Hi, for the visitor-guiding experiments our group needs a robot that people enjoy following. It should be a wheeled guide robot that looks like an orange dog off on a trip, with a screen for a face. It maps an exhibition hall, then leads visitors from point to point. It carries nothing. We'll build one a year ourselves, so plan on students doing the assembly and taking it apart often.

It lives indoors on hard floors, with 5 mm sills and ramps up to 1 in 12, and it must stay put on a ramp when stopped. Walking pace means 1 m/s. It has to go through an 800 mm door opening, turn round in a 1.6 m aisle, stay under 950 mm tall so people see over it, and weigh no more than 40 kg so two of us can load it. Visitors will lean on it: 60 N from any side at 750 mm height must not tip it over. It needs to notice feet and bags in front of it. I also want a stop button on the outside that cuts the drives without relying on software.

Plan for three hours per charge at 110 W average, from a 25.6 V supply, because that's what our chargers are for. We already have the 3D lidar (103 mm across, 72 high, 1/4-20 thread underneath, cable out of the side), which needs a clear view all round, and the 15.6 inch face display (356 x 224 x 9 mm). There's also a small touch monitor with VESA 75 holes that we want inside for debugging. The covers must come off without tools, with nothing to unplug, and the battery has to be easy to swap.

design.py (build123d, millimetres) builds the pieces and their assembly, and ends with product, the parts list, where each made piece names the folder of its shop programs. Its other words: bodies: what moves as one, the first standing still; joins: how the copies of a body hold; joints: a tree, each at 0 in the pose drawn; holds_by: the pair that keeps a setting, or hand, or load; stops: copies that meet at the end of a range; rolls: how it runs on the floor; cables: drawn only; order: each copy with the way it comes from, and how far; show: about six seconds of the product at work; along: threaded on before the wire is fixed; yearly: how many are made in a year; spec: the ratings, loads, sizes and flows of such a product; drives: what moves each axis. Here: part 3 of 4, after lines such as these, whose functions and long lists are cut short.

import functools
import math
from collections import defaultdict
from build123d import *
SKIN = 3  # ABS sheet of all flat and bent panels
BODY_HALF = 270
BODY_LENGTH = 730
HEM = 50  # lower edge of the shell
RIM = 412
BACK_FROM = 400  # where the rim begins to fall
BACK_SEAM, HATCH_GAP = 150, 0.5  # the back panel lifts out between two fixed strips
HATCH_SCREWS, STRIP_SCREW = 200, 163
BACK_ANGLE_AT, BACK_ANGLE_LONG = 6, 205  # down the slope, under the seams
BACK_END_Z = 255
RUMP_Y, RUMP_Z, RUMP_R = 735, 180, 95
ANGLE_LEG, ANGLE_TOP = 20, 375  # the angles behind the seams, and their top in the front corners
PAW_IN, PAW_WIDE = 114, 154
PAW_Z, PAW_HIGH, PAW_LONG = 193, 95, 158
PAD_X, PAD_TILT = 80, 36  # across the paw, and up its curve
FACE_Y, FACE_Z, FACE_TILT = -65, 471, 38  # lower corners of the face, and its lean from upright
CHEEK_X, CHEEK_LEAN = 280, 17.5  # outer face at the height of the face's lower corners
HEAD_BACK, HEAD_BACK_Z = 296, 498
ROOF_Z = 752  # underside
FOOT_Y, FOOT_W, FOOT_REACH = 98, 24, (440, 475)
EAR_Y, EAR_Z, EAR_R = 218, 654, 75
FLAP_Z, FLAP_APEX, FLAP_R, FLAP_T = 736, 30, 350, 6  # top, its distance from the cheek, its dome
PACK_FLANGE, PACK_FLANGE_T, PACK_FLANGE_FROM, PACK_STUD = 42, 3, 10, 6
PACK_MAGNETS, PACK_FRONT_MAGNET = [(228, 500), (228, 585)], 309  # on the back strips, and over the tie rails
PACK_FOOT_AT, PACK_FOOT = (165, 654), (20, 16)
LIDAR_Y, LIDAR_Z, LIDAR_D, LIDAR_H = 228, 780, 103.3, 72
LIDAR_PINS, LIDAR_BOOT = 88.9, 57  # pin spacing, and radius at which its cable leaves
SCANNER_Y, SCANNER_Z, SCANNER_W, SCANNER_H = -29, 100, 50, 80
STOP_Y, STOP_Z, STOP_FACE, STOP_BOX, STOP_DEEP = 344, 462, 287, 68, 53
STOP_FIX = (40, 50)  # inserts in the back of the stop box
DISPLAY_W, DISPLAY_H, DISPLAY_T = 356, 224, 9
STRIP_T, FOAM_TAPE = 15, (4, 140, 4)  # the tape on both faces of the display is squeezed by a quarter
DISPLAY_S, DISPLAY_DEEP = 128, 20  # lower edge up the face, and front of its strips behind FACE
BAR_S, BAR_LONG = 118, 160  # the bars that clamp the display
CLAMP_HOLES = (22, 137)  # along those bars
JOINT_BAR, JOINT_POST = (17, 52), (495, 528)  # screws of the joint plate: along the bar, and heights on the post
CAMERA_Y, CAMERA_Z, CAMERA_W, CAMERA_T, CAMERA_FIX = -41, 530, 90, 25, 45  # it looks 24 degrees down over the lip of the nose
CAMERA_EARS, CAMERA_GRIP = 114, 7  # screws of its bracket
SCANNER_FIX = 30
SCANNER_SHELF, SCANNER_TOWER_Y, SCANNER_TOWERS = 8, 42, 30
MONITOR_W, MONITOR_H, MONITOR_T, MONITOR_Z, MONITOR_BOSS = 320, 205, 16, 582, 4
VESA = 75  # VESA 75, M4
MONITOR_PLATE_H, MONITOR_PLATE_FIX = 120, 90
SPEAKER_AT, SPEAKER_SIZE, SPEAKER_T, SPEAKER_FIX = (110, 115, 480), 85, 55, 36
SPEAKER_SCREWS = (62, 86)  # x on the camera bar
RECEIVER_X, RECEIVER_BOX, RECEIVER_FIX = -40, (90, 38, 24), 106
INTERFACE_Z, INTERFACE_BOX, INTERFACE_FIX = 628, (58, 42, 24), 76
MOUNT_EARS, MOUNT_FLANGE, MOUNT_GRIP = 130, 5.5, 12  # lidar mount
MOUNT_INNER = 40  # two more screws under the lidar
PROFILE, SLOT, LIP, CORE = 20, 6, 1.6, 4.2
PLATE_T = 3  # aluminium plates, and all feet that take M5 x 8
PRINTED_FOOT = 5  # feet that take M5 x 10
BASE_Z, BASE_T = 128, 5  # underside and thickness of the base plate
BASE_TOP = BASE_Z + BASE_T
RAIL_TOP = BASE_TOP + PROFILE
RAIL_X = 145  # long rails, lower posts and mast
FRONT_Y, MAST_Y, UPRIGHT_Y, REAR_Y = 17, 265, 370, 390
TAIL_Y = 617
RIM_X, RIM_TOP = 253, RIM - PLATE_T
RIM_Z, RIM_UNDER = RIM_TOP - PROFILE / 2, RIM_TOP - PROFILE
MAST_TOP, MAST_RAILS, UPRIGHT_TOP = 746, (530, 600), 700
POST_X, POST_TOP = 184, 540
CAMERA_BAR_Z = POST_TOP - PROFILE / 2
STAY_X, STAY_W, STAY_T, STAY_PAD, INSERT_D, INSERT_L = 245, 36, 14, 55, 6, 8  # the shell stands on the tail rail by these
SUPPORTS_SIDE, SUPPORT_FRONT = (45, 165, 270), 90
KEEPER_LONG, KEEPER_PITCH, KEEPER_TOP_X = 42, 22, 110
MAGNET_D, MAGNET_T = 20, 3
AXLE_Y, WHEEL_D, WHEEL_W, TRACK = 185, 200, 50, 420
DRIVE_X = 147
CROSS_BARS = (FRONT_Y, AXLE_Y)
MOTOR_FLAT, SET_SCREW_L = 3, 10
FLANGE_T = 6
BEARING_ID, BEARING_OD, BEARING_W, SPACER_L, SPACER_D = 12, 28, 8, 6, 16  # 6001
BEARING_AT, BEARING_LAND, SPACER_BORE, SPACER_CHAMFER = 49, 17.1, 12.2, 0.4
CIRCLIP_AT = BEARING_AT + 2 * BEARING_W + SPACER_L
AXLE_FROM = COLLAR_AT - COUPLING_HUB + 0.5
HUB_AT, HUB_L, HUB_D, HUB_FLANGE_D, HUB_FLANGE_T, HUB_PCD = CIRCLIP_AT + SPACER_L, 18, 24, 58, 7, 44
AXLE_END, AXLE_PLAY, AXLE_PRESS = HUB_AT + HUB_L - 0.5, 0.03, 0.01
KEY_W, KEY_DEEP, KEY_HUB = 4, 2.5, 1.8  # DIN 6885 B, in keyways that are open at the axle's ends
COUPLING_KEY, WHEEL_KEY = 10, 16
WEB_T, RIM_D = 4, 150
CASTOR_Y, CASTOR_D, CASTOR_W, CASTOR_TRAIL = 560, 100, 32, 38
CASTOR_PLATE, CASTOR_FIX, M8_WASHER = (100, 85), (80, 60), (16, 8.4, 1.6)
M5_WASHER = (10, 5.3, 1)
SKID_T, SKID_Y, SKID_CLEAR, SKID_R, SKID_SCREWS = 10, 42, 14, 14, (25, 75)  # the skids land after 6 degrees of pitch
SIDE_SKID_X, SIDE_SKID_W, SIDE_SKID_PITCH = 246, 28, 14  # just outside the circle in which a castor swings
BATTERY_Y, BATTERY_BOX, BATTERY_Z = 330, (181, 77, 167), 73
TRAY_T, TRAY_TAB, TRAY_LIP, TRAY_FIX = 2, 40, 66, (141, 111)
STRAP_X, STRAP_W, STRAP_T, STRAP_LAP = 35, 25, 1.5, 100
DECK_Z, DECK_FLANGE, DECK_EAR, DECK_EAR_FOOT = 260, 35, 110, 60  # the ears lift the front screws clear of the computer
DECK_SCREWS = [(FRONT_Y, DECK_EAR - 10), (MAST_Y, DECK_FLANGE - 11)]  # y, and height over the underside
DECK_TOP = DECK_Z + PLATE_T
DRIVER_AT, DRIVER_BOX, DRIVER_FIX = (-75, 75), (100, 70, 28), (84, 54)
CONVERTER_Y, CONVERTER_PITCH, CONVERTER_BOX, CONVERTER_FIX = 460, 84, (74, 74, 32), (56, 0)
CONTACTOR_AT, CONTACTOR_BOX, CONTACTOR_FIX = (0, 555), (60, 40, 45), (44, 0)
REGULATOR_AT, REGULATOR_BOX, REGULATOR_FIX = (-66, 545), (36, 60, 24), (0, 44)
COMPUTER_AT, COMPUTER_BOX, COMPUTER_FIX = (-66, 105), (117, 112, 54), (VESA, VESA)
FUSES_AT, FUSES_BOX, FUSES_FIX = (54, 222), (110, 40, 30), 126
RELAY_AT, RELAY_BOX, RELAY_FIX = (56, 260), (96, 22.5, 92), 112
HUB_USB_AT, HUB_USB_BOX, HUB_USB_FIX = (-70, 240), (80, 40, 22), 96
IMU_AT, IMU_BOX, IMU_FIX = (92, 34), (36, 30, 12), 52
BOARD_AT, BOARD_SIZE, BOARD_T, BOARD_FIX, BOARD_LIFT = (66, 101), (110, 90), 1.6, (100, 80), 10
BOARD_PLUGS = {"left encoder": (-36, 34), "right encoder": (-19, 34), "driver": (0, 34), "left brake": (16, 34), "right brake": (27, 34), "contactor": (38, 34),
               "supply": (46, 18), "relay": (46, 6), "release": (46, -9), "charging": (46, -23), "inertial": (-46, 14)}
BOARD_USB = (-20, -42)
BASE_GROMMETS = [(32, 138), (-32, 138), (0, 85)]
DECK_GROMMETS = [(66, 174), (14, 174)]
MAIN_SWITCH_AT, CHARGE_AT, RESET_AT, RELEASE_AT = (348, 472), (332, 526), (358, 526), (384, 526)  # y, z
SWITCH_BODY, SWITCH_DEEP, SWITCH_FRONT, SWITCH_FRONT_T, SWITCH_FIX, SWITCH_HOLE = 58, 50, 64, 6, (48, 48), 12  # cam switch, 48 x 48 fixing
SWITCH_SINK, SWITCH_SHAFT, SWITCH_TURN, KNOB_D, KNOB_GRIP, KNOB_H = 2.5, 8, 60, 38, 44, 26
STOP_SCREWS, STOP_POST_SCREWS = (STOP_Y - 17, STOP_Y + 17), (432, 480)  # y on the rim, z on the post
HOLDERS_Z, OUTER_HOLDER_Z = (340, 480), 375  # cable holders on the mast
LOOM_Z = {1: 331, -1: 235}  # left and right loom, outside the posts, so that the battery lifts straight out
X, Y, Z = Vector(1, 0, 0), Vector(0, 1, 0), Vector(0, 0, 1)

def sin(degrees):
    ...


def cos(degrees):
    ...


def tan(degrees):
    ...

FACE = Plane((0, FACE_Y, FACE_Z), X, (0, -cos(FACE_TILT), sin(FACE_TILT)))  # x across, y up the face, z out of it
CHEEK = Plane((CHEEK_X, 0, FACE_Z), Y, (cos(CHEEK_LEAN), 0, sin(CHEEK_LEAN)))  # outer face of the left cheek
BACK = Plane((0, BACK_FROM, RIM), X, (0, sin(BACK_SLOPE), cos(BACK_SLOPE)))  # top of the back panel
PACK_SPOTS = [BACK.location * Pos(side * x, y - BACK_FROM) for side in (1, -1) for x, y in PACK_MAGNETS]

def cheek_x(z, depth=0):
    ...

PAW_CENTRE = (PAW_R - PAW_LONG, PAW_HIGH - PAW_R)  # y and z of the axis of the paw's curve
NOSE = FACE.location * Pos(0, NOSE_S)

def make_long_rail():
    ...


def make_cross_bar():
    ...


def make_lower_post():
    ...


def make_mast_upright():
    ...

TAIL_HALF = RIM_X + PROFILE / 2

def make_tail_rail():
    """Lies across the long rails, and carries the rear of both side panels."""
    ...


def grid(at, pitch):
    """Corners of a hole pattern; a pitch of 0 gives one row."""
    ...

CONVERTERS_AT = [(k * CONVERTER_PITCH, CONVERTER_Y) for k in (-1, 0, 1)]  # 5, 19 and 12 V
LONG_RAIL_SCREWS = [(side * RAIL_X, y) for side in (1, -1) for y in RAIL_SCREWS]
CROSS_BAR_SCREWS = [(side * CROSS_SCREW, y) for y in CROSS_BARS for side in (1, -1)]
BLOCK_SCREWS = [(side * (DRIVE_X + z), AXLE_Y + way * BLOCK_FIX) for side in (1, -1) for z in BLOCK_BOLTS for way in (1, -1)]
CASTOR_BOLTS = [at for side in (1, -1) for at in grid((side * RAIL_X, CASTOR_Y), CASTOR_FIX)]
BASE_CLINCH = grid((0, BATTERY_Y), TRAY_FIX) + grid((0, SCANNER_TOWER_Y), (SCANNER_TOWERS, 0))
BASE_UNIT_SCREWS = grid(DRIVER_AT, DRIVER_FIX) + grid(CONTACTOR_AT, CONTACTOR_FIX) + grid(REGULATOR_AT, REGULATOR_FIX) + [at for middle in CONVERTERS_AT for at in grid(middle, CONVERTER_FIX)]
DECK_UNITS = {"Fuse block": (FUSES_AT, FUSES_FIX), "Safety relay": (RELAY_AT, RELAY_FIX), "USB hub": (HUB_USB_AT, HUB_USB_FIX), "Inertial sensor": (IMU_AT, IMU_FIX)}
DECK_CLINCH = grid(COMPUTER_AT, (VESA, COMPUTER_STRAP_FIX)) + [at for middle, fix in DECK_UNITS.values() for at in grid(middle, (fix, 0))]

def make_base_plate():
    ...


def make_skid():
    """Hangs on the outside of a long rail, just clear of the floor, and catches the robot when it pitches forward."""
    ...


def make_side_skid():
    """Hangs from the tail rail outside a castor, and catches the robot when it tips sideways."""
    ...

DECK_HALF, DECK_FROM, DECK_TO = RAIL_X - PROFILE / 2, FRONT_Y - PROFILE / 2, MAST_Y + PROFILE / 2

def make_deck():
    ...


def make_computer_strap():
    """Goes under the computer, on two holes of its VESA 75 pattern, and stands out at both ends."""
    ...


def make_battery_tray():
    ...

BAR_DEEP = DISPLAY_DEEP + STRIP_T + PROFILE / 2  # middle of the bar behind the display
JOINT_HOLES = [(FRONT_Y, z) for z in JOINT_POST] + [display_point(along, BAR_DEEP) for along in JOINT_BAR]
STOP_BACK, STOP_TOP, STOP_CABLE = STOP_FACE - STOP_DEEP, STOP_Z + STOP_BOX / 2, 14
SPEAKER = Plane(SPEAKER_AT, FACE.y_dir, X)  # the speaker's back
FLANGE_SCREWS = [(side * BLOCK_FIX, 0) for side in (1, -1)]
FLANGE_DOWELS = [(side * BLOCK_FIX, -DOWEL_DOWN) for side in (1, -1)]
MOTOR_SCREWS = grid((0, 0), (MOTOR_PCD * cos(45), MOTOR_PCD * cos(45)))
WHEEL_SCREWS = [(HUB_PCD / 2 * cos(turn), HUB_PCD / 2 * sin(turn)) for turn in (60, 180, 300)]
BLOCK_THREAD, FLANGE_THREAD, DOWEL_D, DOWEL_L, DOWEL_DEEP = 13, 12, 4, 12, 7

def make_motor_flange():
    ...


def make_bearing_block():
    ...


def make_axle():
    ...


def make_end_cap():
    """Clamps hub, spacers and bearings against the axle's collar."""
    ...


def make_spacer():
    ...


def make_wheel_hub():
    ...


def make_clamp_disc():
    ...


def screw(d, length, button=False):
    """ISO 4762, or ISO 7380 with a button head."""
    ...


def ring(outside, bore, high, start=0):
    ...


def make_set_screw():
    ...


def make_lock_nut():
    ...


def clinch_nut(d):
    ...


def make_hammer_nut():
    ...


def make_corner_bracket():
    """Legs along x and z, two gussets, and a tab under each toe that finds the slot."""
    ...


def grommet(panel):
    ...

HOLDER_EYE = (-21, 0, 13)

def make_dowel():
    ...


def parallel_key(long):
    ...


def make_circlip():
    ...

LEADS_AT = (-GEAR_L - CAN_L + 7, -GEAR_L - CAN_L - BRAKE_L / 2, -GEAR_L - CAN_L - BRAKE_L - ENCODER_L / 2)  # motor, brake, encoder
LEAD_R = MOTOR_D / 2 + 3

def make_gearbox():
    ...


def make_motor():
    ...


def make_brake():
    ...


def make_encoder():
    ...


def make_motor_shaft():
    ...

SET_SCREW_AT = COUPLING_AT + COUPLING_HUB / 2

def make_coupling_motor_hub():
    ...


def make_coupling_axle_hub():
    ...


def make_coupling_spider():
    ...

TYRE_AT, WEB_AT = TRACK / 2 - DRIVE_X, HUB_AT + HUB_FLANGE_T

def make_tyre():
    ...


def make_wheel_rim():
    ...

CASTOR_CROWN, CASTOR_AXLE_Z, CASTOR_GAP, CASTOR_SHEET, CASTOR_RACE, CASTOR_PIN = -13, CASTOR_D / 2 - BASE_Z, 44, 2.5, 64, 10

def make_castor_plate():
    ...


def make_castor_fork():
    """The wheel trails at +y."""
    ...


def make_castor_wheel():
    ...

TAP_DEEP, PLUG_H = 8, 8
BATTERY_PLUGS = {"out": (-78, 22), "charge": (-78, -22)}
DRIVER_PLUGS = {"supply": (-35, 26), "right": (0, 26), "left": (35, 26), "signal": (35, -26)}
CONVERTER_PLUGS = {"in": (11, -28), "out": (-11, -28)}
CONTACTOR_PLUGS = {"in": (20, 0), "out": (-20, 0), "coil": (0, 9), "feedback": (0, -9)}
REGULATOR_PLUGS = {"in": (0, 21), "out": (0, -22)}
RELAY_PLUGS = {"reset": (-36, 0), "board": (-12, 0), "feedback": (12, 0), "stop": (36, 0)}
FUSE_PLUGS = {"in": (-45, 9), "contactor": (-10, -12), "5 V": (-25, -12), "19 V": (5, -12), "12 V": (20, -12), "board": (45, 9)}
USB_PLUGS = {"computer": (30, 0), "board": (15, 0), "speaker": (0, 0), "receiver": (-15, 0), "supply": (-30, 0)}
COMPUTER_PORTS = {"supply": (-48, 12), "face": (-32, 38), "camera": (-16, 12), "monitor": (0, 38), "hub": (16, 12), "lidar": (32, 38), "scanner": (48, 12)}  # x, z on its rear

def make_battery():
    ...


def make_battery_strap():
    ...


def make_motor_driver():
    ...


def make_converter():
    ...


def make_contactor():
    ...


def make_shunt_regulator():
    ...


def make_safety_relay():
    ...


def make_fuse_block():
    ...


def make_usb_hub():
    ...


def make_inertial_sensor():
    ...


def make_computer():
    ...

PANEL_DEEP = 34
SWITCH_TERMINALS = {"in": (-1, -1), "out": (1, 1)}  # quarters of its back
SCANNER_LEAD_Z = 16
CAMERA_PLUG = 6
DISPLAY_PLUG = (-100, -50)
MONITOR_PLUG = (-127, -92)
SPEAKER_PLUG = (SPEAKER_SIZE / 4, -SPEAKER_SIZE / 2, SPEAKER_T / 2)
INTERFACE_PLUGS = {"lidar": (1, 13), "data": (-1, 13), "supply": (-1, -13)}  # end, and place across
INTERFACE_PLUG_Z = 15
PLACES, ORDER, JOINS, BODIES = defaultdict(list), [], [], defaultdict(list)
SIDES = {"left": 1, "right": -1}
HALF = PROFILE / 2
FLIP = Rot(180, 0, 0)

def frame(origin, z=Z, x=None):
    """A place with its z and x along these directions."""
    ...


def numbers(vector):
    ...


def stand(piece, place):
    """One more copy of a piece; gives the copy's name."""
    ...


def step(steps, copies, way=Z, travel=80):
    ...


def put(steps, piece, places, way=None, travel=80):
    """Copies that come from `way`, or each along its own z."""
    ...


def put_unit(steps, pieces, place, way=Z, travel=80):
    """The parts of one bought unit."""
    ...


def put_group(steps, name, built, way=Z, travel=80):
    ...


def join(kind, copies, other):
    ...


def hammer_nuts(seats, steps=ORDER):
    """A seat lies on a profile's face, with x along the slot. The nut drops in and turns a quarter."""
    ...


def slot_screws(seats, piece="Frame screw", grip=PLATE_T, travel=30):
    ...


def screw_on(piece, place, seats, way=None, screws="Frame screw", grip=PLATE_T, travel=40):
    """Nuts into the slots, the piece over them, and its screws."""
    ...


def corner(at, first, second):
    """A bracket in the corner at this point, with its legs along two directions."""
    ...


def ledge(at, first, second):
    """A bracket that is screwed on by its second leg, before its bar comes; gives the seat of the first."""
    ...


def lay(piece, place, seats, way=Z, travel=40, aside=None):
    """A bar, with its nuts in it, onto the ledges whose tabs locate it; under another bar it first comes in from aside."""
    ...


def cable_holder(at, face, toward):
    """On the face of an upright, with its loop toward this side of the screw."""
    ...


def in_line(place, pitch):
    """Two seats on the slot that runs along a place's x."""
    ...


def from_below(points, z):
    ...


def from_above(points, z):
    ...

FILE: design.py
def build_base():
    rail_z = BASE_TOP + HALF
    put(ORDER, "Base plate", [Pos(0, 0, BASE_Z)])
    tray_nuts, scanner_nuts = from_below(BASE_CLINCH[:4], BASE_Z), from_above(BASE_CLINCH[4:], BASE_TOP)
    join("press", put(ORDER, "Clinch nut", tray_nuts + scanner_nuts, travel=10), "Base plate-1")
    put(ORDER, "Base grommet", from_above(BASE_GROMMETS, BASE_Z), travel=20)
    bars = [("Long rail", frame((side * RAIL_X, FRONT_Y - HALF, rail_z), Y), Y, [at for at in LONG_RAIL_SCREWS if at[0] * side > 0]) for side in SIDES.values()]
    bars += [("Cross bar", frame((HALF - RAIL_X, y, rail_z), X), X, [at for at in CROSS_BAR_SCREWS if at[1] == y]) for y in CROSS_BARS]
    for piece, place, along, points in bars:  # its nuts slide in from the end
        built, seats = [], [frame((x, y, BASE_TOP), -Z, along) for x, y in points]
        bar, = put(built, piece, [place])
        put(built, "Hammer nut", [seat * Pos(0, 0, -LIP) for seat in seats], along, TAIL_Y)
        put_group(ORDER, bar.lower(), built, travel=30)
        slot_screws(seats, "Button screw M5x10", BASE_T)
    for side in SIDES.values():
        x = side * RAIL_X
        put(ORDER, "Lower post", from_above([(x, FRONT_Y), (x, REAR_Y)], RAIL_TOP))
        put(ORDER, "Mast upright", [Pos(x, MAST_Y, RAIL_TOP)])
        corner((x - side * HALF, FRONT_Y, RAIL_TOP), X * -side, Z)
        for y, way in ((FRONT_Y, 1), (MAST_Y, -1), (REAR_Y, 1)):
            corner((x, y + way * HALF, RAIL_TOP), Y * way, Z)
        seats = [frame((x + side * HALF, y, rail_z), X * side, Y) for y in SKID_SCREWS]
        hammer_nuts(seats)
        put(ORDER, "Skid", [Plane.YZ.offset(x + side * (HALF + SKID_T / 2) - SKID_T / 2).location], X * side, 30)
        slot_screws(seats, "Washer M5", SKID_T, 10)
        slot_screws(seats, "Socket screw M5x16", SKID_T + M5_WASHER[2])
    seats = [frame((side * RAIL_X, TAIL_Y, RAIL_TOP), Z, Y) for side in SIDES.values()]
    screw_on("Tail rail", frame((-TAIL_HALF, TAIL_Y, RAIL_TOP + HALF), X, Z), seats, Z, "Button screw M5x25", PROFILE)
    for side in SIDES.values():
        seats = in_line(frame((side * SIDE_SKID_X, TAIL_Y - HALF, RAIL_TOP + HALF), -Y), SIDE_SKID_PITCH)
        hammer_nuts(seats)
        put(ORDER, "Side skid", [frame((side * SIDE_SKID_X, TAIL_Y - HALF, 0), -Y)], -Y, 30)
        slot_screws(seats, "Washer M5", SKID_T, 10)
        slot_screws(seats, "Socket screw M5x16", SKID_T + M5_WASHER[2])


def build_drive(name, side):
    origin = frame((side * DRIVE_X, AXLE_Y, WHEEL_D / 2), X * side, Y * side)
    out, across, turning = X * side, Y * side, BODIES[f"{name} wheel"]

    def along(*stations):
        return [origin * Pos(0, 0, z) for z in stations]

    def pattern(points, z, turn=Rot(0, 0, 0)):
        return [origin * Pos(x, y, z) * turn for x, y in points]

    drive, shaft, motor = [], [], []
    inner_key, outer_key = [origin * frame((BEARING_ID / 2 - KEY_DEEP, 0, z), X, Z) for z in (AXLE_FROM + COUPLING_KEY / 2, AXLE_END - WHEEL_KEY / 2)]
    block, = put(drive, "Bearing block", [origin])
    join("press", put(drive, "Dowel", pattern(FLANGE_DOWELS, FLANGE_T + DOWEL_DEEP - DOWEL_L), -out, 20), block)
    axle, = put(shaft, "Axle", [origin])  # bearings and middle spacer are pressed onto it first, by their inner rings
    inner_rings = put_unit(shaft, ["Bearing inner ring", "Bearing outer ring"], *along(BEARING_AT), out, 60)[:1]
    turning += put(shaft, "Spacer", along(BEARING_AT + BEARING_W), out, 50)
    inner_rings += put_unit(shaft, ["Bearing inner ring", "Bearing outer ring"], *along(CIRCLIP_AT - BEARING_W), out, 40)[:1]
    join("press", inner_rings, axle)
    turning += [axle] + inner_rings + put(shaft, "Coupling key", [inner_key], across, 10)
    put_group(drive, f"{name} axle", shaft, out, 60)
    put(drive, "Circlip", along(CIRCLIP_AT), out, 30)
    turning += put(drive, "Spacer", along(CIRCLIP_AT), out, 40) + put(drive, "Coupling axle hub", [origin], -out, 50)
    turning += put(drive, "Wheel key", [outer_key], across, 10) + put(drive, "Wheel hub", along(HUB_AT), out, 30)
    turning += put(drive, "End cap", along(HUB_AT + HUB_L), out, 10) + put(drive, "Socket screw M4x10", along(HUB_AT + HUB_L + PLATE_T), out, 20)

    cans = [stand(piece, origin * Rot(0, 0, 90 - 90 * side)) for piece in ("Gearbox", "Motor", "Brake", "Encoder")]  # all plugs look forward
    turning += step(motor, cans + [stand("Motor shaft", origin)])[-1:]
    put(motor, "Motor flange", [origin], out, 30)
    put(motor, "Button screw M4x12", pattern(MOTOR_SCREWS, FLANGE_T), out, 30)
    turning += put(motor, "Coupling motor hub", [origin], out, 30)
    turning += put(motor, "Set screw", [origin * Location((MOTOR_FLAT + SET_SCREW_L, 0, SET_SCREW_AT), (0, 90, 0))], travel=15)
    turning += put(motor, "Coupling spider", [origin], out, 30)
    put_group(drive, f"{name} motor", motor, -out, 50)
    put(drive, "Socket screw M5x16", pattern(FLANGE_SCREWS, 0, FLIP), travel=20)

    turning += put_unit(drive, ["Wheel rim", "Tyre"], origin, out) + put(drive, "Clamp disc", along(WEB_AT + WEB_T), out, 30)
    turning += put(drive, "Socket screw M5x14", pattern(WHEEL_SCREWS, WEB_AT + WEB_T + PLATE_T), travel=20)
    put_group(ORDER, f"{name} drive", drive, -Z, WHEEL_D)  # goes in and comes out whole, from below
    put(ORDER, "Socket screw M6x16", from_above([at for at in BLOCK_SCREWS if at[0] * side > 0], BASE_TOP), travel=20)


def build_castor(name, side):
    place, bolts = Pos(side * RAIL_X, CASTOR_Y, BASE_Z), [at for at in CASTOR_BOLTS if at[0] * side > 0]
    wheel = place * frame((0, CASTOR_TRAIL, CASTOR_AXLE_Z), X)
    _, fork, roller = step(ORDER, [stand("Castor plate", place), stand("Castor fork", place), stand("Castor wheel", wheel)], -Z)
    BODIES[f"{name} fork"], BODIES[f"{name} castor wheel"] = [fork], [roller]
    put(ORDER, "Socket screw M8x20", from_below(bolts, BASE_Z - PLATE_T), travel=25)
    put(ORDER, "Washer M8", from_above(bolts, BASE_TOP), travel=20)
    put(ORDER, "Lock nut M8", from_above(bolts, BASE_TOP + M8_WASHER[2]), travel=20)


def build_supply():
    for piece, at in zip(("Motor driver", "Contactor", "Shunt regulator", "Converter 5 V", "Converter 19 V", "Converter 12 V"), [DRIVER_AT, CONTACTOR_AT, REGULATOR_AT] + CONVERTERS_AT):
        put(ORDER, piece, from_above([at], BASE_TOP))
    put(ORDER, "Button screw M4x10", from_below(BASE_UNIT_SCREWS, BASE_Z), travel=12)
    put(ORDER, "Battery tray", [Pos(0, BATTERY_Y, 0)])
    put(ORDER, "Button screw M5x10", from_above(BASE_CLINCH[:4], BASE_TOP + TRAY_T), travel=12)
    put(ORDER, "Battery", [Pos(0, BATTERY_Y, BATTERY_Z)])
    straps = [stand("Battery strap", Pos(side * STRAP_X, BATTERY_Y, 0)) for side in SIDES.values()]
    ORDER.append({"put": straps, "in_place": "wound"})
    join("tie", straps, "Battery tray-1")
    join("tie", straps, "Battery-1")


BOARD_Z, COMPUTER_Z = DECK_TOP + BOARD_LIFT, DECK_TOP + PLATE_T


def build_deck():
    deck, computer, posts = [], [], grid(BOARD_AT, BOARD_FIX)
    plate, = put(deck, "Deck", [Pos(0, 0, DECK_Z)])
    join("press", put(deck, "Clinch nut M4", from_below(DECK_CLINCH, DECK_Z), travel=10), plate)
    put(deck, "Deck grommet", from_above(DECK_GROMMETS, DECK_Z), travel=20)
    put(deck, "Standoff", from_above(posts, DECK_TOP), travel=20)
    put(deck, "Button screw M3x8", from_below(posts, DECK_Z), travel=12)
    seats = [frame((side * DECK_HALF, y, DECK_Z + z), X * -side, Z) for side in SIDES.values() for y, z in DECK_SCREWS]
    hammer_nuts(seats)
    put_group(ORDER, "deck", deck, travel=MAST_TOP - DECK_Z)
    slot_screws(seats)

    put(computer, "Computer", from_above([COMPUTER_AT], COMPUTER_Z))
    put(computer, "Computer strap", from_above(grid(COMPUTER_AT, (VESA, 0)), DECK_TOP), -Z, 20)
    put(computer, "Button screw M4x8", from_below(grid(COMPUTER_AT, COMPUTER_FIX), DECK_TOP), travel=12)
    put_group(ORDER, "computer", computer, travel=RIM - DECK_Z)
    for piece, (at, _) in DECK_UNITS.items():
        put(ORDER, piece, from_above([at], DECK_TOP))
    put(ORDER, "Button screw M4x10", from_above(DECK_CLINCH, DECK_TOP + PLATE_T), travel=12)
    put(ORDER, "Control board", from_above([BOARD_AT], BOARD_Z))
    put(ORDER, "Button screw M3x6", from_above(posts, BOARD_Z + BOARD_T), travel=12)


def build_rim_and_mast():
    inner, ends = RAIL_X - HALF, ((FRONT_Y, 1), (REAR_Y, -1))
    for y, _ in ends:
        seats = [ledge((side * (RAIL_X + HALF), y, RIM_UNDER), X * side, -Z) for side in SIDES.values()]
        lay("Rim cross rail", frame((-RIM_X - HALF, y, RIM_Z), X), seats)
    seats = [ledge((side * inner, MAST_Y, MAST_TOP - PROFILE), X * -side, -Z) for side in SIDES.values()]
    lay("Top rail", frame((-RAIL_X - HALF, MAST_Y, MAST_TOP - HALF), X), seats)
    for z in reversed(MAST_RAILS):  # from the top down, so that the key has room under each bracket
        seats = [ledge((side * inner, MAST_Y, z - HALF), X * -side, -Z) for side in SIDES.values()]
        lay("Cross bar", frame((-inner, MAST_Y, z), X), seats, travel=HALF, aside=Y * 2 * PROFILE)
    for side in SIDES.values():
        x, inward = side * RAIL_X, X * -side
        seats = [ledge((side * (RIM_X - HALF), y + way * HALF, RIM_Z), Y * way, inward) for y, way in ends]
        lay("Rim side rail", frame((side * RIM_X, FRONT_Y + HALF, RIM_Z), Y), seats, -inward)
        seats = [ledge((x, y + way * HALF, RIM_UNDER), Y * way, -Z) for y, way in ((MAST_Y, 1), (REAR_Y, -1))]
        lay("Tie rail", frame((x, MAST_Y + HALF, RIM_Z), Y), seats)
        cable_holder((x, MAST_Y - HALF, HOLDERS_Z[1]), -Y, inward)
        for y in (MAST_Y, REAR_Y):
            cable_holder((x + side * HALF, y, LOOM_Z[side] + HOLDER_EYE[0]), -inward, Z)
    cable_holder((-RAIL_X, MAST_Y + HALF, HOLDERS_Z[0] + HOLDER_EYE[0]), Y, Z)
    cable_holder((RAIL_X + HALF, MAST_Y, OUTER_HOLDER_Z), X, Y)


def under_back(x, side):
    """Place of a back angle whose corner lies at x, with its flat leg toward the middle."""
    return frame(BACK.from_local_coords((side * x, BACK_ANGLE_AT, -SKIN)), BACK.y_dir, -BACK.z_dir if side > 0 else X)


def build_shell():
    shell, hatch, seats = [], [], []
    front, = put(shell, "Front panel", [Plane.XZ.offset(-SKIN).location])
    tie, = put(shell, "Rump angle", [frame((2 * SKIN - BODY_HALF, BODY_LENGTH + SKIN, BACK_END_Z - SKIN), X, Z)], Y)
    rump, = put(shell, "Rump", [Location()], Y, 2 * RUMP_R)
    join("glue", [rump], tie)
    for k, (name, side) in enumerate(SIDES.items()):
        back, = put(shell, f"{name.title()} back strip", [Location()])
        ribs = put(shell, "Back angle", [under_back(x, side) for x in (BODY_HALF - SKIN, BACK_SEAM + ANGLE_LEG / 2)], -Z, 30)
        spots = PACK_SPOTS[k * len(PACK_MAGNETS):(k + 1) * len(PACK_MAGNETS)]
        join("glue", [tie] + ribs + put(shell, "Strike disc", [spot * Pos(0, 0, -SKIN) * FLIP for spot in spots], travel=10), back)
        end, = put(shell, "Rump end", [Plane.YZ.offset(side * (BODY_HALF - 1.5 * SKIN) - SKIN / 2).location], X * side)
        wall, = put(shell, "Side panel", [Plane.YZ.offset(side * (BODY_HALF - SKIN / 2) - SKIN / 2).location], X * side)
        join("glue", [front, back, end, ribs[0]], wall)
        join("glue", [end], rump)
        join("glue", put(shell, "Shell support", [frame((side * RIM_X, y, RIM_TOP), Z, X * side) for y in SUPPORTS_SIDE]), wall)
        join("glue", put(shell, "Shell support", [frame((side * SUPPORT_FRONT, FRONT_Y, RIM_TOP), Z, -Y)]), front)
        angle = put(shell, "Corner angle", [Location((side * (BODY_HALF - SKIN), SKIN, HEM), (0, 0, 45 + 45 * side))], Y - X * side, 30)
        join("glue", angle, front)
        join("glue", angle, wall)
        stay, = put(shell, "Shell stay", [frame((side * STAY_X, TAIL_Y, RAIL_TOP + PROFILE), Z, X * side)], X * -side, 30)
        join("glue", [stay], wall)
        join("press", put(shell, "Insert", from_below([(side * STAY_X, TAIL_Y)], RAIL_TOP + PROFILE), travel=12), stay)
        seats += [frame((side * RIM_X, y, RIM_TOP), Z, Y) for y in SUPPORTS_SIDE] + [Pos(side * SUPPORT_FRONT, FRONT_Y, RIM_TOP), Pos(side * STRIP_SCREW, REAR_Y, RIM_TOP)]
        paw, = put(shell, f"{name.title()} paw", [Pos(side * PAW_IN, 0, PAW_Z)], -Y)
        join("glue", [paw], front)
        join("glue", put(shell, "Paw pad", [Location((side * (PAW_IN + PAD_X), PAW_CENTRE[0], PAW_Z + PAW_CENTRE[1]), (90 - PAD_TILT, 0, 0))]), paw)
    hammer_nuts(seats)
    put_group(ORDER, "shell", shell, travel=MAST_TOP)
    slot_screws(seats)
    put(ORDER, "Button screw M5x30", from_below(grid((0, TAIL_Y), (2 * STAY_X, 0)), RAIL_TOP), travel=35)
    cover, = put(hatch, "Back panel", [Location()])
    join("glue", put(hatch, "Back angle", [under_back(ANGLE_LEG / 2, 1)], -Z, 30), cover)
    seats = in_line(Pos(0, REAR_Y, RIM_TOP), HATCH_SCREWS)
    hammer_nuts(seats)
    put_group(ORDER, "hatch", hatch, travel=RIM - BACK_END_Z)
    slot_screws(seats, "Hand screw")
    join("glue", put(ORDER, "Collar", [Location()], -Y, HEAD_BACK + 10), front)  # held by hook-and-loop tape, so that it peels off


STOP = frame((STOP_BACK, STOP_Y, STOP_Z), X)
PANEL_X = -RIM_X - HALF - PLATE_T  # outside of the switch plate
SWITCH, CHARGE, RESET, RELEASE = [frame((PANEL_X, *at), -X, -Y) for at in (MAIN_SWITCH_AT, CHARGE_AT, RESET_AT, RELEASE_AT)]


def build_controls():
    heel = STOP_BACK - PLATE_T
    put(ORDER, "Stop post", [Pos(heel - HALF, REAR_Y, RIM_TOP)])
    corner((heel - PROFILE, REAR_Y, RIM_TOP), -X, Z)
    screw_on("Stop bracket", Location(), [frame((RIM_X, y, RIM_TOP), Z, Y) for y in STOP_SCREWS] + [frame((heel, REAR_Y, z), X, Z) for z in STOP_POST_SCREWS])
    BODIES["stop head"] = put_unit(ORDER, ["Stop base", "Stop lid", "Stop collar", "Stop head"], STOP, X)[-1:]
    put(ORDER, "Button screw M4x8", [STOP * Pos(x, y, -PLATE_T) * FLIP for x, y in grid((0, 0), STOP_FIX)], travel=12)

    panel, spots = [], {"Charge socket": CHARGE, "Reset button": RESET, "Release button": RELEASE}
    put(ORDER, "Stop post", [Pos(-RIM_X, REAR_Y, RIM_TOP)])
    corner((HALF - RIM_X, REAR_Y, RIM_TOP), X, Z)
    corner((-RIM_X, REAR_Y - HALF, RIM_TOP), -Y, Z)
    put(panel, "Switch plate", [Plane.YZ.offset(PANEL_X).location])
    for piece, place in spots.items():
        put(panel, piece, [place], travel=40)
    put(panel, "Panel nut", [place * Pos(0, 0, -PLATE_T) * FLIP for place in spots.values()], travel=40)
    put(panel, "Main switch", [SWITCH], X, 40)
    BODIES["switch knob"] = put_unit(panel, ["Switch front", "Switch knob"], SWITCH, -X, 30)[-1:]
    put(panel, "Button screw M4x12", [SWITCH * Pos(x, y, SWITCH_FRONT_T - SWITCH_SINK) for x, y in grid((0, 0), SWITCH_FIX)], travel=15)
    seats = [frame((PANEL_X + PLATE_T, REAR_Y, z), -X, Z) for z in STOP_POST_SCREWS]
    hammer_nuts(seats)
    put_group(ORDER, "switch panel", panel, -X, 70)
    slot_screws(seats)


MONITOR = frame((0, UPRIGHT_Y + HALF + PLATE_T, MONITOR_Z), Y)
INTERFACE = frame((RAIL_X + HALF, MAST_Y, INTERFACE_Z), X, Z)
CAMERA = frame((0, CAMERA_Y + CAMERA_T, CAMERA_Z), -Y)
RECEIVER = frame((RECEIVER_X, FRONT_Y + HALF, CAMERA_BAR_Z), Y)
DISPLAY = FACE.location * Pos(0, DISPLAY_S + DISPLAY_H / 2, -DISPLAY_DEEP - (STRIP_T - DISPLAY_T) / 2)

def build_monitor():
    for side in SIDES.values():
        put(ORDER, "Rear upright", [Pos(side * RAIL_X, UPRIGHT_Y, RIM_TOP)])
        corner((side * RAIL_X, UPRIGHT_Y - HALF, RIM_TOP), -Y, Z)
    seats = [frame((x, UPRIGHT_Y + HALF, z), Y, Z) for x, z in grid((0, MONITOR_Z), (2 * RAIL_X, MONITOR_PLATE_FIX))]
    screw_on("Monitor plate", MONITOR * Pos(0, 0, -PLATE_T), seats)
    put(ORDER, "Monitor", [MONITOR])
    put(ORDER, "Button screw M4x8", [MONITOR * Pos(x, y, -PLATE_T) * FLIP for x, y in grid((0, 0), (VESA, VESA))], travel=12)


def build_sensors():
    put(ORDER, "Front post", [Pos(side * POST_X, FRONT_Y, RIM_TOP) for side in SIDES.values()])
    for side in SIDES.values():
        for way in (side, -side):
            corner((side * POST_X + way * HALF, FRONT_Y, RIM_TOP), X * way, Z)
    seats = [ledge((side * (POST_X - HALF), FRONT_Y, POST_TOP - PROFILE), X * -side, -Z) for side in SIDES.values()]
    lay("Camera bar", frame((HALF - POST_X, FRONT_Y, CAMERA_BAR_Z), X), seats)

    camera, bracket = [], frame((0, FRONT_Y - HALF, CAMERA_BAR_Z), -Y)
    put(camera, "Camera bracket", [bracket])
    put_unit(camera, ["Camera", "Camera glass"], CAMERA, -Y)
    put(camera, "Socket screw M3x10", [seat * Pos(0, 0, -CAMERA_GRIP) * FLIP for seat in in_line(CAMERA, CAMERA_FIX)], travel=20)
    hammer_nuts(in_line(bracket, CAMERA_EARS))
    put_group(ORDER, "camera", camera, -Y)
    slot_screws(in_line(bracket, CAMERA_EARS), "Button screw M5x10", PRINTED_FOOT)

    screw_on("Receiver", RECEIVER, in_line(RECEIVER, RECEIVER_FIX))
    screw_on("Speaker bracket", Location(), [frame((x, FRONT_Y + HALF, CAMERA_BAR_Z), Y) for x in SPEAKER_SCREWS], Y, "Button screw M5x10", PRINTED_FOOT)
    put(ORDER, "Speaker", [SPEAKER.location], travel=40)
    put(ORDER, "Button screw M4x12", [seat * Pos(0, 0, -PRINTED_FOOT) * FLIP for seat in in_line(SPEAKER.location, SPEAKER_FIX)], travel=15)

    screw_on("Lidar interface", INTERFACE, in_line(INTERFACE, INTERFACE_FIX))
    ears, inner = [in_line(Pos(0, MAST_Y, MAST_TOP), pitch) for pitch in (MOUNT_EARS, MOUNT_INNER)]
    hammer_nuts(inner)
    screw_on("Lidar mount", Pos(0, LIDAR_Y, MAST_TOP), ears)
    slot_screws(inner, "Button screw M5x10", PRINTED_FOOT, 45)
    put_unit(ORDER, ["Lidar base", "Lidar window", "Lidar cap"], Pos(0, LIDAR_Y, LIDAR_Z))
    put(ORDER, "Lidar screw", from_below([(0, LIDAR_Y)], LIDAR_Z - MOUNT_GRIP), travel=50)

    scanner, under = [], SCANNER_Z - SCANNER_SHELF
    put(scanner, "Scanner bracket", [Location()])
    put(scanner, "Scanner", [Pos(0, SCANNER_Y, SCANNER_Z)])
    put(scanner, "Socket screw M3x12", from_below(grid((0, SCANNER_Y), (SCANNER_FIX, SCANNER_FIX)), under), travel=15)
    put_group(ORDER, "scanner", scanner, -Y)
    put(ORDER, "Washer M5", from_below(BASE_CLINCH[4:], under), travel=10)
    put(ORDER, "Socket screw M5x45", from_below(BASE_CLINCH[4:], under - M5_WASHER[2]), travel=50)


def build_display():
    def bar(side, deep, along=0):
        return FACE.location * Pos(side * POST_X, BAR_S + along, -deep)

    def tape(side, deep):
        return bar(side, deep, BAR_LONG - FOAM_TAPE[1] / 2) * Pos(side * ((DISPLAY_W - FOAM_TAPE[0]) / 2 - POST_X), 0)

    lying, clamps = frame((0, 0, 0), Y, Z), {}  # a bar runs up the face, with its x out of it
    for side in SIDES.values():
        bed, = put(ORDER, "Display bar", [bar(side, BAR_DEEP) * lying], FACE.z_dir)
        join("glue", put(ORDER, "Foam tape", [tape(side, BAR_DEEP - HALF)], travel=10), bed)
        slots = [Z] * len(JOINT_POST) + [FACE.y_dir] * len(JOINT_BAR)
        seats = [frame((side * (POST_X + HALF), y, z), X * side, slot) for (y, z), slot in zip(JOINT_HOLES, slots)]
        screw_on("Joint plate", Plane.YZ.offset(side * (POST_X + HALF + PLATE_T / 2) - PLATE_T / 2).location, seats, X * side)
        clamps[side] = [bar(side, BAR_DEEP - HALF, along) * Rot(0, 0, 90) for along in CLAMP_HOLES]
        hammer_nuts(clamps[side])
        put(ORDER, "Display strip", [bar(side, DISPLAY_DEEP + STRIP_T / 2) * Rot(0, 90 - 90 * side, 0)], FACE.z_dir)
    put(ORDER, "Face display", [DISPLAY])
    for side, seats in clamps.items():
        built = []
        clamp, = put(built, "Clamp bar", [bar(side, DISPLAY_DEEP - HALF) * lying], FACE.z_dir)
        join("glue", put(built, "Foam tape", [tape(side, DISPLAY_DEEP) * FLIP], travel=10), clamp)
        put_group(ORDER, clamp.lower(), built, FACE.z_dir)
        slot_screws(seats, "Button screw M5x40", PROFILE + STRIP_T, 45)


def build_head():
    head, inside = [], {"left": CHEEK.offset(-SKIN), "right": Plane((-CHEEK_X, 0, FACE_Z), Y, (cos(CHEEK_LEAN), 0, -sin(CHEEK_LEAN))).offset(SKIN)}
    face, = put(head, "Face panel", [FACE.location])
    join("glue", put(head, "Window", [FACE.location], -FACE.z_dir) + put(head, "Nose", [NOSE]), face)
    roof, = put(head, "Roof", [Pos(0, 0, ROOF_Z)])
    ribs = {name: put(head, f"{name.title()} head frame", [inside[name].location], Y - Z)[0] for name in SIDES}
    back, = put(head, "Head back", [Plane.XZ.offset(-HEAD_BACK).location], Y)
    join("glue", [back], roof)
    for name, side in SIDES.items():
        turn, outward = Rot(0, 0, 90 - 90 * side), X * side
        cheek, = put(head, "Cheek", [inside[name].offset(min(side, 0) * SKIN).location], outward)
        join("glue", [face, roof, back, cheek], ribs[name])
        foot, = put(head, "Head foot", [Pos(0, FOOT_Y) * turn], -outward)
        ball = put(head, "Ear ball", [Pos(0, EAR_Y) * turn * frame((cheek_x(EAR_Z), 0, EAR_Z), CHEEK.z_dir)], outward)
        flap = put(head, "Ear flap", [Pos(0, EAR_Y) * turn * Pos(cheek_x(FLAP_Z), 0, FLAP_Z)], CHEEK.z_dir.Z * Z + CHEEK.z_dir.X * outward)
        join("glue", [foot] + ball + flap, cheek)
        join("glue", flap, *ball)
        top, rim = frame((side * KEEPER_TOP_X, MAST_Y, MAST_TOP), Z, outward), frame((side * RIM_X, FOOT_Y + KEEPER_PITCH, RIM_TOP), Z, -Y)
        for seat, carrier in ((top, roof), (rim, foot)):
            keeper, = screw_on("Keeper", seat, [seat])
            magnet = put(head, "Magnet", [seat * Pos(KEEPER_PITCH, 0, PLATE_T)], -Z, 10)
            join("glue", magnet, carrier)
            join("magnet", magnet, keeper)
    put_group(ORDER, "head", head, travel=MAST_TOP - RIM + 120)


def build_rucksack():
    pack = []
    halves = [put(pack, f"{name.title()} pack half", [Location()], X * side)[0] for name, side in SIDES.items()]
    lid, = put(pack, "Pack lid", [Location()], Y + Z, 150)
    join("glue", halves, lid)
    join("glue", halves[:1], halves[1])
    for k, magnet in enumerate(put(pack, "Magnet", [spot * Pos(0, 0, -MAGNET_T) for spot in PACK_SPOTS], -BACK.z_dir, 10)):
        join("glue", [magnet], halves[k // len(PACK_MAGNETS)])
        join("magnet", [magnet], f"Strike disc-{k + 1}")
    for half, side in zip(halves, SIDES.values()):
        seat = frame((side * RAIL_X, PACK_FRONT_MAGNET, RIM_TOP), Z, X * side)
        keeper, = screw_on("Keeper", seat, [seat * Rot(0, 0, 90)])
        magnet = put(pack, "Magnet", [seat * Pos(KEEPER_PITCH, 0, PLATE_T)], -Z, 10)
        join("glue", magnet + put(pack, "Pack foot", [BACK.location * Pos(side * PACK_FOOT_AT[0], PACK_FOOT_AT[1] - BACK_FROM, PACK_STUD)], -BACK.z_dir, 10), half)
        join("magnet", magnet, keeper)
    put_group(ORDER, "rucksack", pack, travel=MAST_TOP - RIM + 40)


build_base()
for hand, sign in SIDES.items():
    build_drive(hand, sign)
    build_castor(hand, sign)
for stage in (build_supply, build_deck, build_rim_and_mast, build_shell, build_controls, build_monitor, build_sensors, build_display, build_head, build_rucksack):
    stage()


# ---------------------------------------------------------------- wiring
BEND = 4  # bend radius in cable diameters
UNDER_DECK, OVER_DECK = DECK_Z - 30, DECK_TOP + 75  # heights at which the leads cross
BOARD_PLUG_H, PLUG_ROOM = 1, 38  # a USB plug and the first bend of its lead take so much


def lead(d, colour, *points):
    """A cable through these corners, each of them rounded."""
    points = [Vector(point) for point in points]
    legs = [b - a for a, b in zip(points, points[1:])]
    ways = [leg.normalized() for leg in legs]
    need = [0] + [BEND * d * tan(a.get_angle(b) / 2) for a, b in zip(ways, ways[1:])] + [0]
    room = [min(1, 0.97 * leg.length / max(a + b, 1)) for leg, a, b in zip(legs, need, need[1:])]
    through = [(points[0], ways[0])]
    for k in range(1, len(legs)):
        cut = need[k] * min(room[k - 1], room[k])
        if cut > 0.5:
            through += [(points[k] - ways[k - 1] * cut, ways[k - 1]), (points[k] + ways[k] * cut, ways[k])]
    through.append((points[-1], ways[-1]))
    return {"d": d, "finish": f"{colour} rubber", "through": [["frame", numbers(point), numbers(way)] for point, way in through]}


def socket(at, box, floor, plug=(0, 0)):
    return Vector(at[0] + plug[0], at[1] + plug[1], floor + box[2] + PLUG_H)


def level(point, z):
    return Vector(point.X, point.Y, z)


def rise(point, z):
    """Out of a socket, straight to this height."""
    return [point, level(point, z)]


def drop(point, z):
    return [level(point, z), point]


def through(at, offset, *heights):
    """Upright through a grommet or a holder, so far off its middle."""
    return [Vector(at[0] + offset[0], at[1] + offset[1], z) for z in heights]


def out_of(place, point, direction, clear):
    """A plug of a placed unit, and the first corner in front of it."""
    return [(place * Pos(Vector(point) + direction * reach)).position for reach in (PLUG_H, PLUG_H + clear)]


def wiring():
    battery = {name: socket((0, BATTERY_Y), BATTERY_BOX, BATTERY_Z, at) for name, at in BATTERY_PLUGS.items()}
    driver = {name: socket(DRIVER_AT, DRIVER_BOX, BASE_TOP, at) for name, at in DRIVER_PLUGS.items()}
    contactor = {name: socket(CONTACTOR_AT, CONTACTOR_BOX, BASE_TOP, at) for name, at in CONTACTOR_PLUGS.items()}
    regulator = {name: socket(REGULATOR_AT, REGULATOR_BOX, BASE_TOP, at) for name, at in REGULATOR_PLUGS.items()}
    relay = {name: socket(RELAY_AT, RELAY_BOX, DECK_TOP, at) for name, at in RELAY_PLUGS.items()}
    fuse = {name: socket(FUSES_AT, FUSES_BOX, DECK_TOP, at) for name, at in FUSE_PLUGS.items()}
    usb = {name: socket(HUB_USB_AT, HUB_USB_BOX, DECK_TOP, at) for name, at in USB_PLUGS.items()}
    board = {name: Vector(BOARD_AT[0] + x, BOARD_AT[1] + y, BOARD_Z + BOARD_T + BOARD_PLUG_H) for name, (x, y) in BOARD_PLUGS.items()}
    link = Vector(BOARD_AT[0] + BOARD_USB[0], BOARD_AT[1] + BOARD_USB[1], BOARD_Z + BOARD_T + 4)
    rails = {volts: {name: socket(middle, CONVERTER_BOX, BASE_TOP, at) for name, at in CONVERTER_PLUGS.items()} for volts, middle in zip(("5 V", "19 V", "12 V"), CONVERTERS_AT)}
    switch = {name: out_of(SWITCH, (x * SWITCH_BODY / 4, y * SWITCH_BODY / 4, PLUG_H - PLATE_T - SWITCH_DEEP - 2), -Z, 33) for name, (x, y) in SWITCH_TERMINALS.items()}
    interface = {name: out_of(INTERFACE, (end * INTERFACE_BOX[0] / 2, across, INTERFACE_PLUG_Z), X * end, 30) for name, (end, across) in INTERFACE_PLUGS.items()}
    front_hole, scanner_hole = DECK_GROMMETS
    left_eye, right_eye = [(side * (RAIL_X + HOLDER_EYE[0]), MAST_Y - HALF - HOLDER_EYE[2]) for side in SIDES.values()]
    low_eye, high_eye = HOLDERS_Z
    outer_eye = (RAIL_X + HALF + HOLDER_EYE[2], MAST_Y - HOLDER_EYE[0])
    low, high, turn = UNDER_DECK, OVER_DECK, rails["19 V"]["in"].Y

    def port(name, z):
        """Down from this height into the computer's rear."""
        x, up = COMPUTER_PORTS[name]
        plug = Vector(COMPUTER_AT[0] + x, COMPUTER_AT[1] + COMPUTER_BOX[1] / 2 + PLUG_H, COMPUTER_Z + up)
        return drop(plug + Y * PLUG_ROOM, z) + [plug]

    def loom(side, offset, *stations):
        """Along y through the holders outside the posts, so far off their middle."""
        return [Vector(side * (RAIL_X + HALF + HOLDER_EYE[2]) + offset[0], y, LOOM_Z[side] + offset[1]) for y in stations]

    def rearward(start, lift, end):
        """From the fuse block through the left loom, down to a unit on the base plate."""
        z = LOOM_Z[1] + lift
        return [*rise(start, z), *loom(1, (0, lift), start.Y, turn), *drop(end, z)]

    def past_mast(y, z):
        """Inward through the holder behind the right mast, so far off its middle."""
        return [Vector(along - RAIL_X, MAST_Y + HALF + HOLDER_EYE[2] + y, low_eye + z) for along in (-55, 22)]

    def from_panel(unit, across, x, y, z):
        """Out of the back of a button or socket, behind the main switch and down to this height."""
        tab = (unit * Pos(across, 0, -PANEL_DEEP)).position
        return [tab, Vector(x, tab.Y, tab.Z), Vector(x, y, RIM + 75), Vector(x, y, z)]

    cables = [
        lead(8, "red", *switch["in"], level(switch["in"][1], low + 70), *drop(battery["out"], low + 70)),
        lead(8, "red", *switch["out"], level(switch["out"][1], RIM), *past_mast(5.5, 0), Vector(-25, MAST_Y, high), *drop(fuse["in"], high)),
        lead(5, "black", *from_panel(CHARGE, 4, -200, 322, RIM + 25), Vector(-222, 322, RIM - 25), Vector(-222, 322, low + 55), *drop(battery["charge"], low + 55)),
        lead(3, "black", *from_panel(CHARGE, -4, -202, 345, RIM - 45), *past_mast(-7.5, 0.5), Vector(-25, MAST_Y + 8, high + 32), Vector(-5, AXLE_Y, high + 32), *drop(board["charging"], high + 32)),
        lead(3, "black", *from_panel(RESET, 0, -207, 352, RIM - 20), *past_mast(-4, 6.5), Vector(-60, MAST_Y + 5, high + 45), *drop(relay["reset"], high + 45)),
        lead(4, "black", *from_panel(RELEASE, 0, -204, 373, RIM - 75), *past_mast(-3.5, -6), Vector(-95, MAST_Y - 5, high), Vector(-10, MAST_Y - 15, high + 22), Vector(10, AXLE_Y, high + 22), *drop(board["release"], high + 22)),
        lead(5, "black", *out_of(STOP, (0, 0, 0), -Z, 30), Vector(RAIL_X + 48, STOP_Y, RIM - 14), Vector(RAIL_X + 48, MAST_Y - 50, RIM - 14), *drop(relay["stop"], RIM - 14)),
        lead(4, "black", *rise(relay["board"], high + 48), *drop(board["relay"], high + 48)),
        lead(3, "black", *rise(relay["feedback"], high + 42), Vector(RAIL_X, AXLE_Y + 10, high + 42), *loom(1, (6.5, 5), AXLE_Y + 35, turn + 30), *drop(contactor["feedback"], high - 40)),
        lead(7, "red", *rearward(fuse["contactor"], 3, contactor["in"])),
        lead(7, "red", *rise(contactor["out"], low), *drop(regulator["in"], low)),
        lead(7, "red", *rise(regulator["out"], LOOM_Z[-1] + 1.5), *loom(-1, (0, 1.5), turn + 15, MAST_Y - 50), *drop(driver["supply"], low)),
        lead(4, "red", *rearward(fuse["5 V"], 9, rails["5 V"]["in"])),
        lead(5, "red", *rearward(fuse["19 V"], -3.5, rails["19 V"]["in"])),
        lead(4, "red", *rearward(fuse["12 V"], -8.5, rails["12 V"]["in"])),
        lead(4, "red", *rise(fuse["board"], high - 23), *drop(board["supply"], high - 23)),
        lead(5, "black", *rise(rails["19 V"]["out"], LOOM_Z[-1] - 5.5), Vector(-60, turn - 16, LOOM_Z[-1] - 5.5), *loom(-1, (0, -5.5), turn - 16, MAST_Y + 30),
             *loom(-1, (0, -5.5), MAST_Y - 20), Vector(-RAIL_X - 40, MAST_Y - 58, LOOM_Z[-1]), Vector(-RAIL_X - 40, MAST_Y - 58, high - 16), *port("supply", high - 16)),
        lead(4, "black", *rise(rails["5 V"]["out"], LOOM_Z[-1] + 8), *loom(-1, (0, 8), turn - 5, MAST_Y - 25), Vector(-RAIL_X - 20, MAST_Y - 25, high - 16), *drop(usb["supply"], high - 16)),
        lead(4, "red", *rise(rails["12 V"]["out"], low), Vector(RAIL_X - 20, turn - 15, DECK_Z), *loom(1, (-7, 0), turn - 18, outer_eye[1] + 20),
             *through(outer_eye, (-3, 0), OUTER_HOLDER_Z - 20, high_eye), *interface["supply"][::-1]),
        lead(3, "black", *rise(board["contactor"], LOOM_Z[1]), *loom(1, (7, 0), AXLE_Y, CONTACTOR_AT[1] + 20), *drop(contactor["coil"], high - 25)),
        lead(3, "grey", *rise(board["inertial"], high - 10), *drop(socket(IMU_AT, IMU_BOX, DECK_TOP), high - 10)),
        lead(4, "grey", *rise(board["driver"], high - 20), *through(front_hole, (-1, -10), high - 20, low), *drop(driver["signal"], low - 20)),
        lead(4, "black", link, *rise(link - Y * (PLUG_H + PLUG_ROOM), high + 10), *drop(usb["board"], high + 10)),
        lead(4, "black", *rise(usb["computer"], high - 5), *port("hub", high - 5)),
        lead(4, "white", *out_of(SPEAKER.location, SPEAKER_PLUG, -Y, 40), Vector(RAIL_X, AXLE_Y - 15, RIM - 5), *drop(usb["speaker"], high + 60)),
        lead(3, "white", *out_of(RECEIVER, (0, 0, RECEIVER_BOX[2]), Z, 25), Vector(RECEIVER_X - 20, FRONT_Y + 100, RIM + 20), *drop(usb["receiver"], high + 50)),
        lead(4, "black", *out_of(CAMERA, (PLUG_H - CAMERA_PLUG - CAMERA_W / 2, 0, CAMERA_PLUG), -X, PLUG_ROOM), Vector(-CAMERA_W - 10, FRONT_Y - HALF, RIM + 65), *port("camera", high + 30)),
        lead(5, "black", *out_of(DISPLAY, (*DISPLAY_PLUG, -DISPLAY_T), -Z, 40), *through(right_eye, (4, -3), high_eye + 40, high + 60), *port("face", high + 25)),
        lead(5, "black", *out_of(MONITOR, (MONITOR_PLUG[0], -MONITOR_PLUG[1], MONITOR_BOSS), -Z, 50), Vector(MONITOR_PLUG[0] + 12, MAST_Y, RIM + 20), *port("monitor", high + 80)),
        lead(5, "black", *interface["data"], Vector(RAIL_X + 10, left_eye[1] - 8, high_eye + 40), *through(left_eye, (-4, -3), high_eye + 36, RIM + 5), *port("lidar", RIM + 5)),
        lead(6, "black", *rise(Vector(LIDAR_BOOT, LIDAR_Y, LIDAR_Z + 2), MAST_TOP - 35), *drop(interface["lidar"][0], MAST_TOP - 35)),
        lead(4, "black", *out_of(Pos(0, SCANNER_Y, SCANNER_Z), (0, SCANNER_W / 2, SCANNER_LEAD_Z), Y, 15), Vector(0, BASE_GROMMETS[2][1] - 35, SCANNER_Z + 8),
             *through(BASE_GROMMETS[2], (0, 0), SCANNER_Z + 8, low - 50), *through(scanner_hole, (0, 0), low + 5, high - 15), *port("scanner", high - 15)),
    ]
    for (name, side), hole, shift in zip(SIDES.items(), BASE_GROMMETS, (0, 1)):
        motor, brake, encoder = [Vector(side * (DRIVE_X + z), AXLE_Y - LEAD_R, WHEEL_D / 2) for z in LEADS_AT]
        floor, lane = BASE_Z - 4, low - 25 - 12 * shift
        cables += [
            lead(5, "red", *rise(driver[name], low - 35 + 8 * shift), *through(hole, (6 * side, -6), low - 35 + 8 * shift, floor), motor - Y * 28, motor),
            lead(3, "black", *rise(board[f"{name} brake"], high - 35), *through(front_hole, (3 - 6 * shift, 9), high - 35 + 5 * shift, low + 10), *through(hole, (-3 * side, 7), lane, WHEEL_D / 2), brake),
            lead(4, "grey", *rise(board[f"{name} encoder"], high - 30), *through(front_hole, (-10 + 4 * shift, 3 - 7 * shift), high - 30, low + 10), *through(hole, (-9 * side, 0), lane - 5, floor), encoder - Y * 23, encoder),
        ]
    return cables


if __name__ == "__main__":
    frame_screw, hammer_nut, corner_bracket = screw(5, 8, True), make_hammer_nut(), make_corner_bracket()
    assembly = Compound(children=[
        PLACES["Base plate"][0] * make_base_plate(),  # Base plate-1
        *[place * clinch_nut(5) for place in PLACES["Clinch nut"]],  # Clinch nut
        *[place * grommet(BASE_T) for place in PLACES["Base grommet"]],  # Base grommet
        *[place * make_long_rail() for place in PLACES["Long rail"]],  # Long rail
        *[place * hammer_nut for place in PLACES["Hammer nut"]],  # Hammer nut
        *[place * screw(5, 10, True) for place in PLACES["Button screw M5x10"]],  # Button screw M5x10
        *[place * make_cross_bar() for place in PLACES["Cross bar"]],  # Cross bar
        *[place * make_lower_post() for place in PLACES["Lower post"]],  # Lower post
        *[place * make_mast_upright() for place in PLACES["Mast upright"]],  # Mast upright
        *[place * corner_bracket for place in PLACES["Corner bracket"]],  # Corner bracket
        *[place * frame_screw for place in PLACES["Frame screw"]],  # Frame screw
        *[place * make_skid() for place in PLACES["Skid"]],  # Skid
        PLACES["Tail rail"][0] * make_tail_rail(),  # Tail rail-1
        *[place * screw(5, 25, True) for place in PLACES["Button screw M5x25"]],  # Button screw M5x25
        *[place * make_side_skid() for place in PLACES["Side skid"]],  # Side skid
        *[place * make_bearing_block() for place in PLACES["Bearing block"]],  # Bearing block
        *[place * make_dowel() for place in PLACES["Dowel"]],  # Dowel
        *[place * ring(BEARING_LAND, BEARING_ID, BEARING_W) for place in PLACES["Bearing inner ring"]],  # Bearing inner ring
        *[place * ring(BEARING_OD, BEARING_LAND + 0.2, BEARING_W) for place in PLACES["Bearing outer ring"]],  # Bearing outer ring
        *[place * make_spacer() for place in PLACES["Spacer"]],  # Spacer
        *[place * make_circlip() for place in PLACES["Circlip"]],  # Circlip
        *[place * make_axle() for place in PLACES["Axle"]],  # Axle
        *[place * parallel_key(COUPLING_KEY) for place in PLACES["Coupling key"]],  # Coupling key
        *[place * make_coupling_axle_hub() for place in PLACES["Coupling axle hub"]],  # Coupling axle hub
        *[place * parallel_key(WHEEL_KEY) for place in PLACES["Wheel key"]],  # Wheel key
        *[place * make_wheel_hub() for place in PLACES["Wheel hub"]],  # Wheel hub
        *[place * make_end_cap() for place in PLACES["End cap"]],  # End cap
        *[place * screw(4, 10) for place in PLACES["Socket screw M4x10"]],  # Socket screw M4x10
        *[place * make_gearbox() for place in PLACES["Gearbox"]],  # Gearbox
        *[place * make_motor() for place in PLACES["Motor"]],  # Motor
        *[place * make_brake() for place in PLACES["Brake"]],  # Brake
        *[place * make_encoder() for place in PLACES["Encoder"]],  # Encoder
        *[place * make_motor_shaft() for place in PLACES["Motor shaft"]],  # Motor shaft
        *[place * make_motor_flange() for place in PLACES["Motor flange"]],  # Motor flange
        *[place * screw(4, 12, True) for place in PLACES["Button screw M4x12"]],  # Button screw M4x12
        *[place * make_coupling_motor_hub() for place in PLACES["Coupling motor hub"]],  # Coupling motor hub
        *[place * make_set_screw() for place in PLACES["Set screw"]],  # Set screw
        *[place * make_coupling_spider() for place in PLACES["Coupling spider"]],  # Coupling spider
        *[place * screw(5, 16) for place in PLACES["Socket screw M5x16"]],  # Socket screw M5x16
        *[place * make_wheel_rim() for place in PLACES["Wheel rim"]],  # Wheel rim
        *[place * make_tyre() for place in PLACES["Tyre"]],  # Tyre
        *[place * make_clamp_disc() for place in PLACES["Clamp disc"]],  # Clamp disc
        *[place * screw(5, 14) for place in PLACES["Socket screw M5x14"]],  # Socket screw M5x14
        *[place * screw(6, 16) for place in PLACES["Socket screw M6x16"]],  # Socket screw M6x16
        *[place * make_castor_plate() for place in PLACES["Castor plate"]],  # Castor plate
        *[place * make_castor_fork() for place in PLACES["Castor fork"]],  # Castor fork
        *[place * make_castor_wheel() for place in PLACES["Castor wheel"]],  # Castor wheel
        *[place * screw(8, 20) for place in PLACES["Socket screw M8x20"]],  # Socket screw M8x20
        *[place * ring(*M8_WASHER) for place in PLACES["Washer M8"]],  # Washer M8
        *[place * make_lock_nut() for place in PLACES["Lock nut M8"]],  # Lock nut M8
        PLACES["Motor driver"][0] * make_motor_driver(),  # Motor driver-1
        PLACES["Contactor"][0] * make_contactor(),  # Contactor-1
        PLACES["Shunt regulator"][0] * make_shunt_regulator(),  # Shunt regulator-1
        PLACES["Converter 5 V"][0] * make_converter(),  # Converter 5 V-1
        PLACES["Converter 19 V"][0] * make_converter(),  # Converter 19 V-1
        PLACES["Converter 12 V"][0] * make_converter(),  # Converter 12 V-1
        *[place * screw(4, 10, True) for place in PLACES["Button screw M4x10"]],  # Button screw M4x10
        PLACES["Battery tray"][0] * make_battery_tray(),  # Battery tray-1
        PLACES["Battery"][0] * make_battery(),  # Battery-1
        *[place * make_battery_strap() for place in PLACES["Battery strap"]],  # Battery strap
        PLACES["Deck"][0] * make_deck(),  # Deck-1
        *[place * clinch_nut(4) for place in PLACES["Clinch nut M4"]],  # Clinch nut M4
        *[place * grommet(PLATE_T) for place in PLACES["Deck grommet"]],  # Deck grommet
        PLACES["Computer"][0] * make_computer(),  # Computer-1
        *[place * make_computer_strap() for place in PLACES["Computer strap"]],  # Computer strap
        PLACES["Fuse block"][0] * make_fuse_block(),  # Fuse block-1
        PLACES["Safety relay"][0] * make_safety_relay(),  # Safety relay-1
        PLACES["USB hub"][0] * make_usb_hub(),  # USB hub-1
        PLACES["Inertial sensor"][0] * make_inertial_sensor(),  # Inertial sensor-1
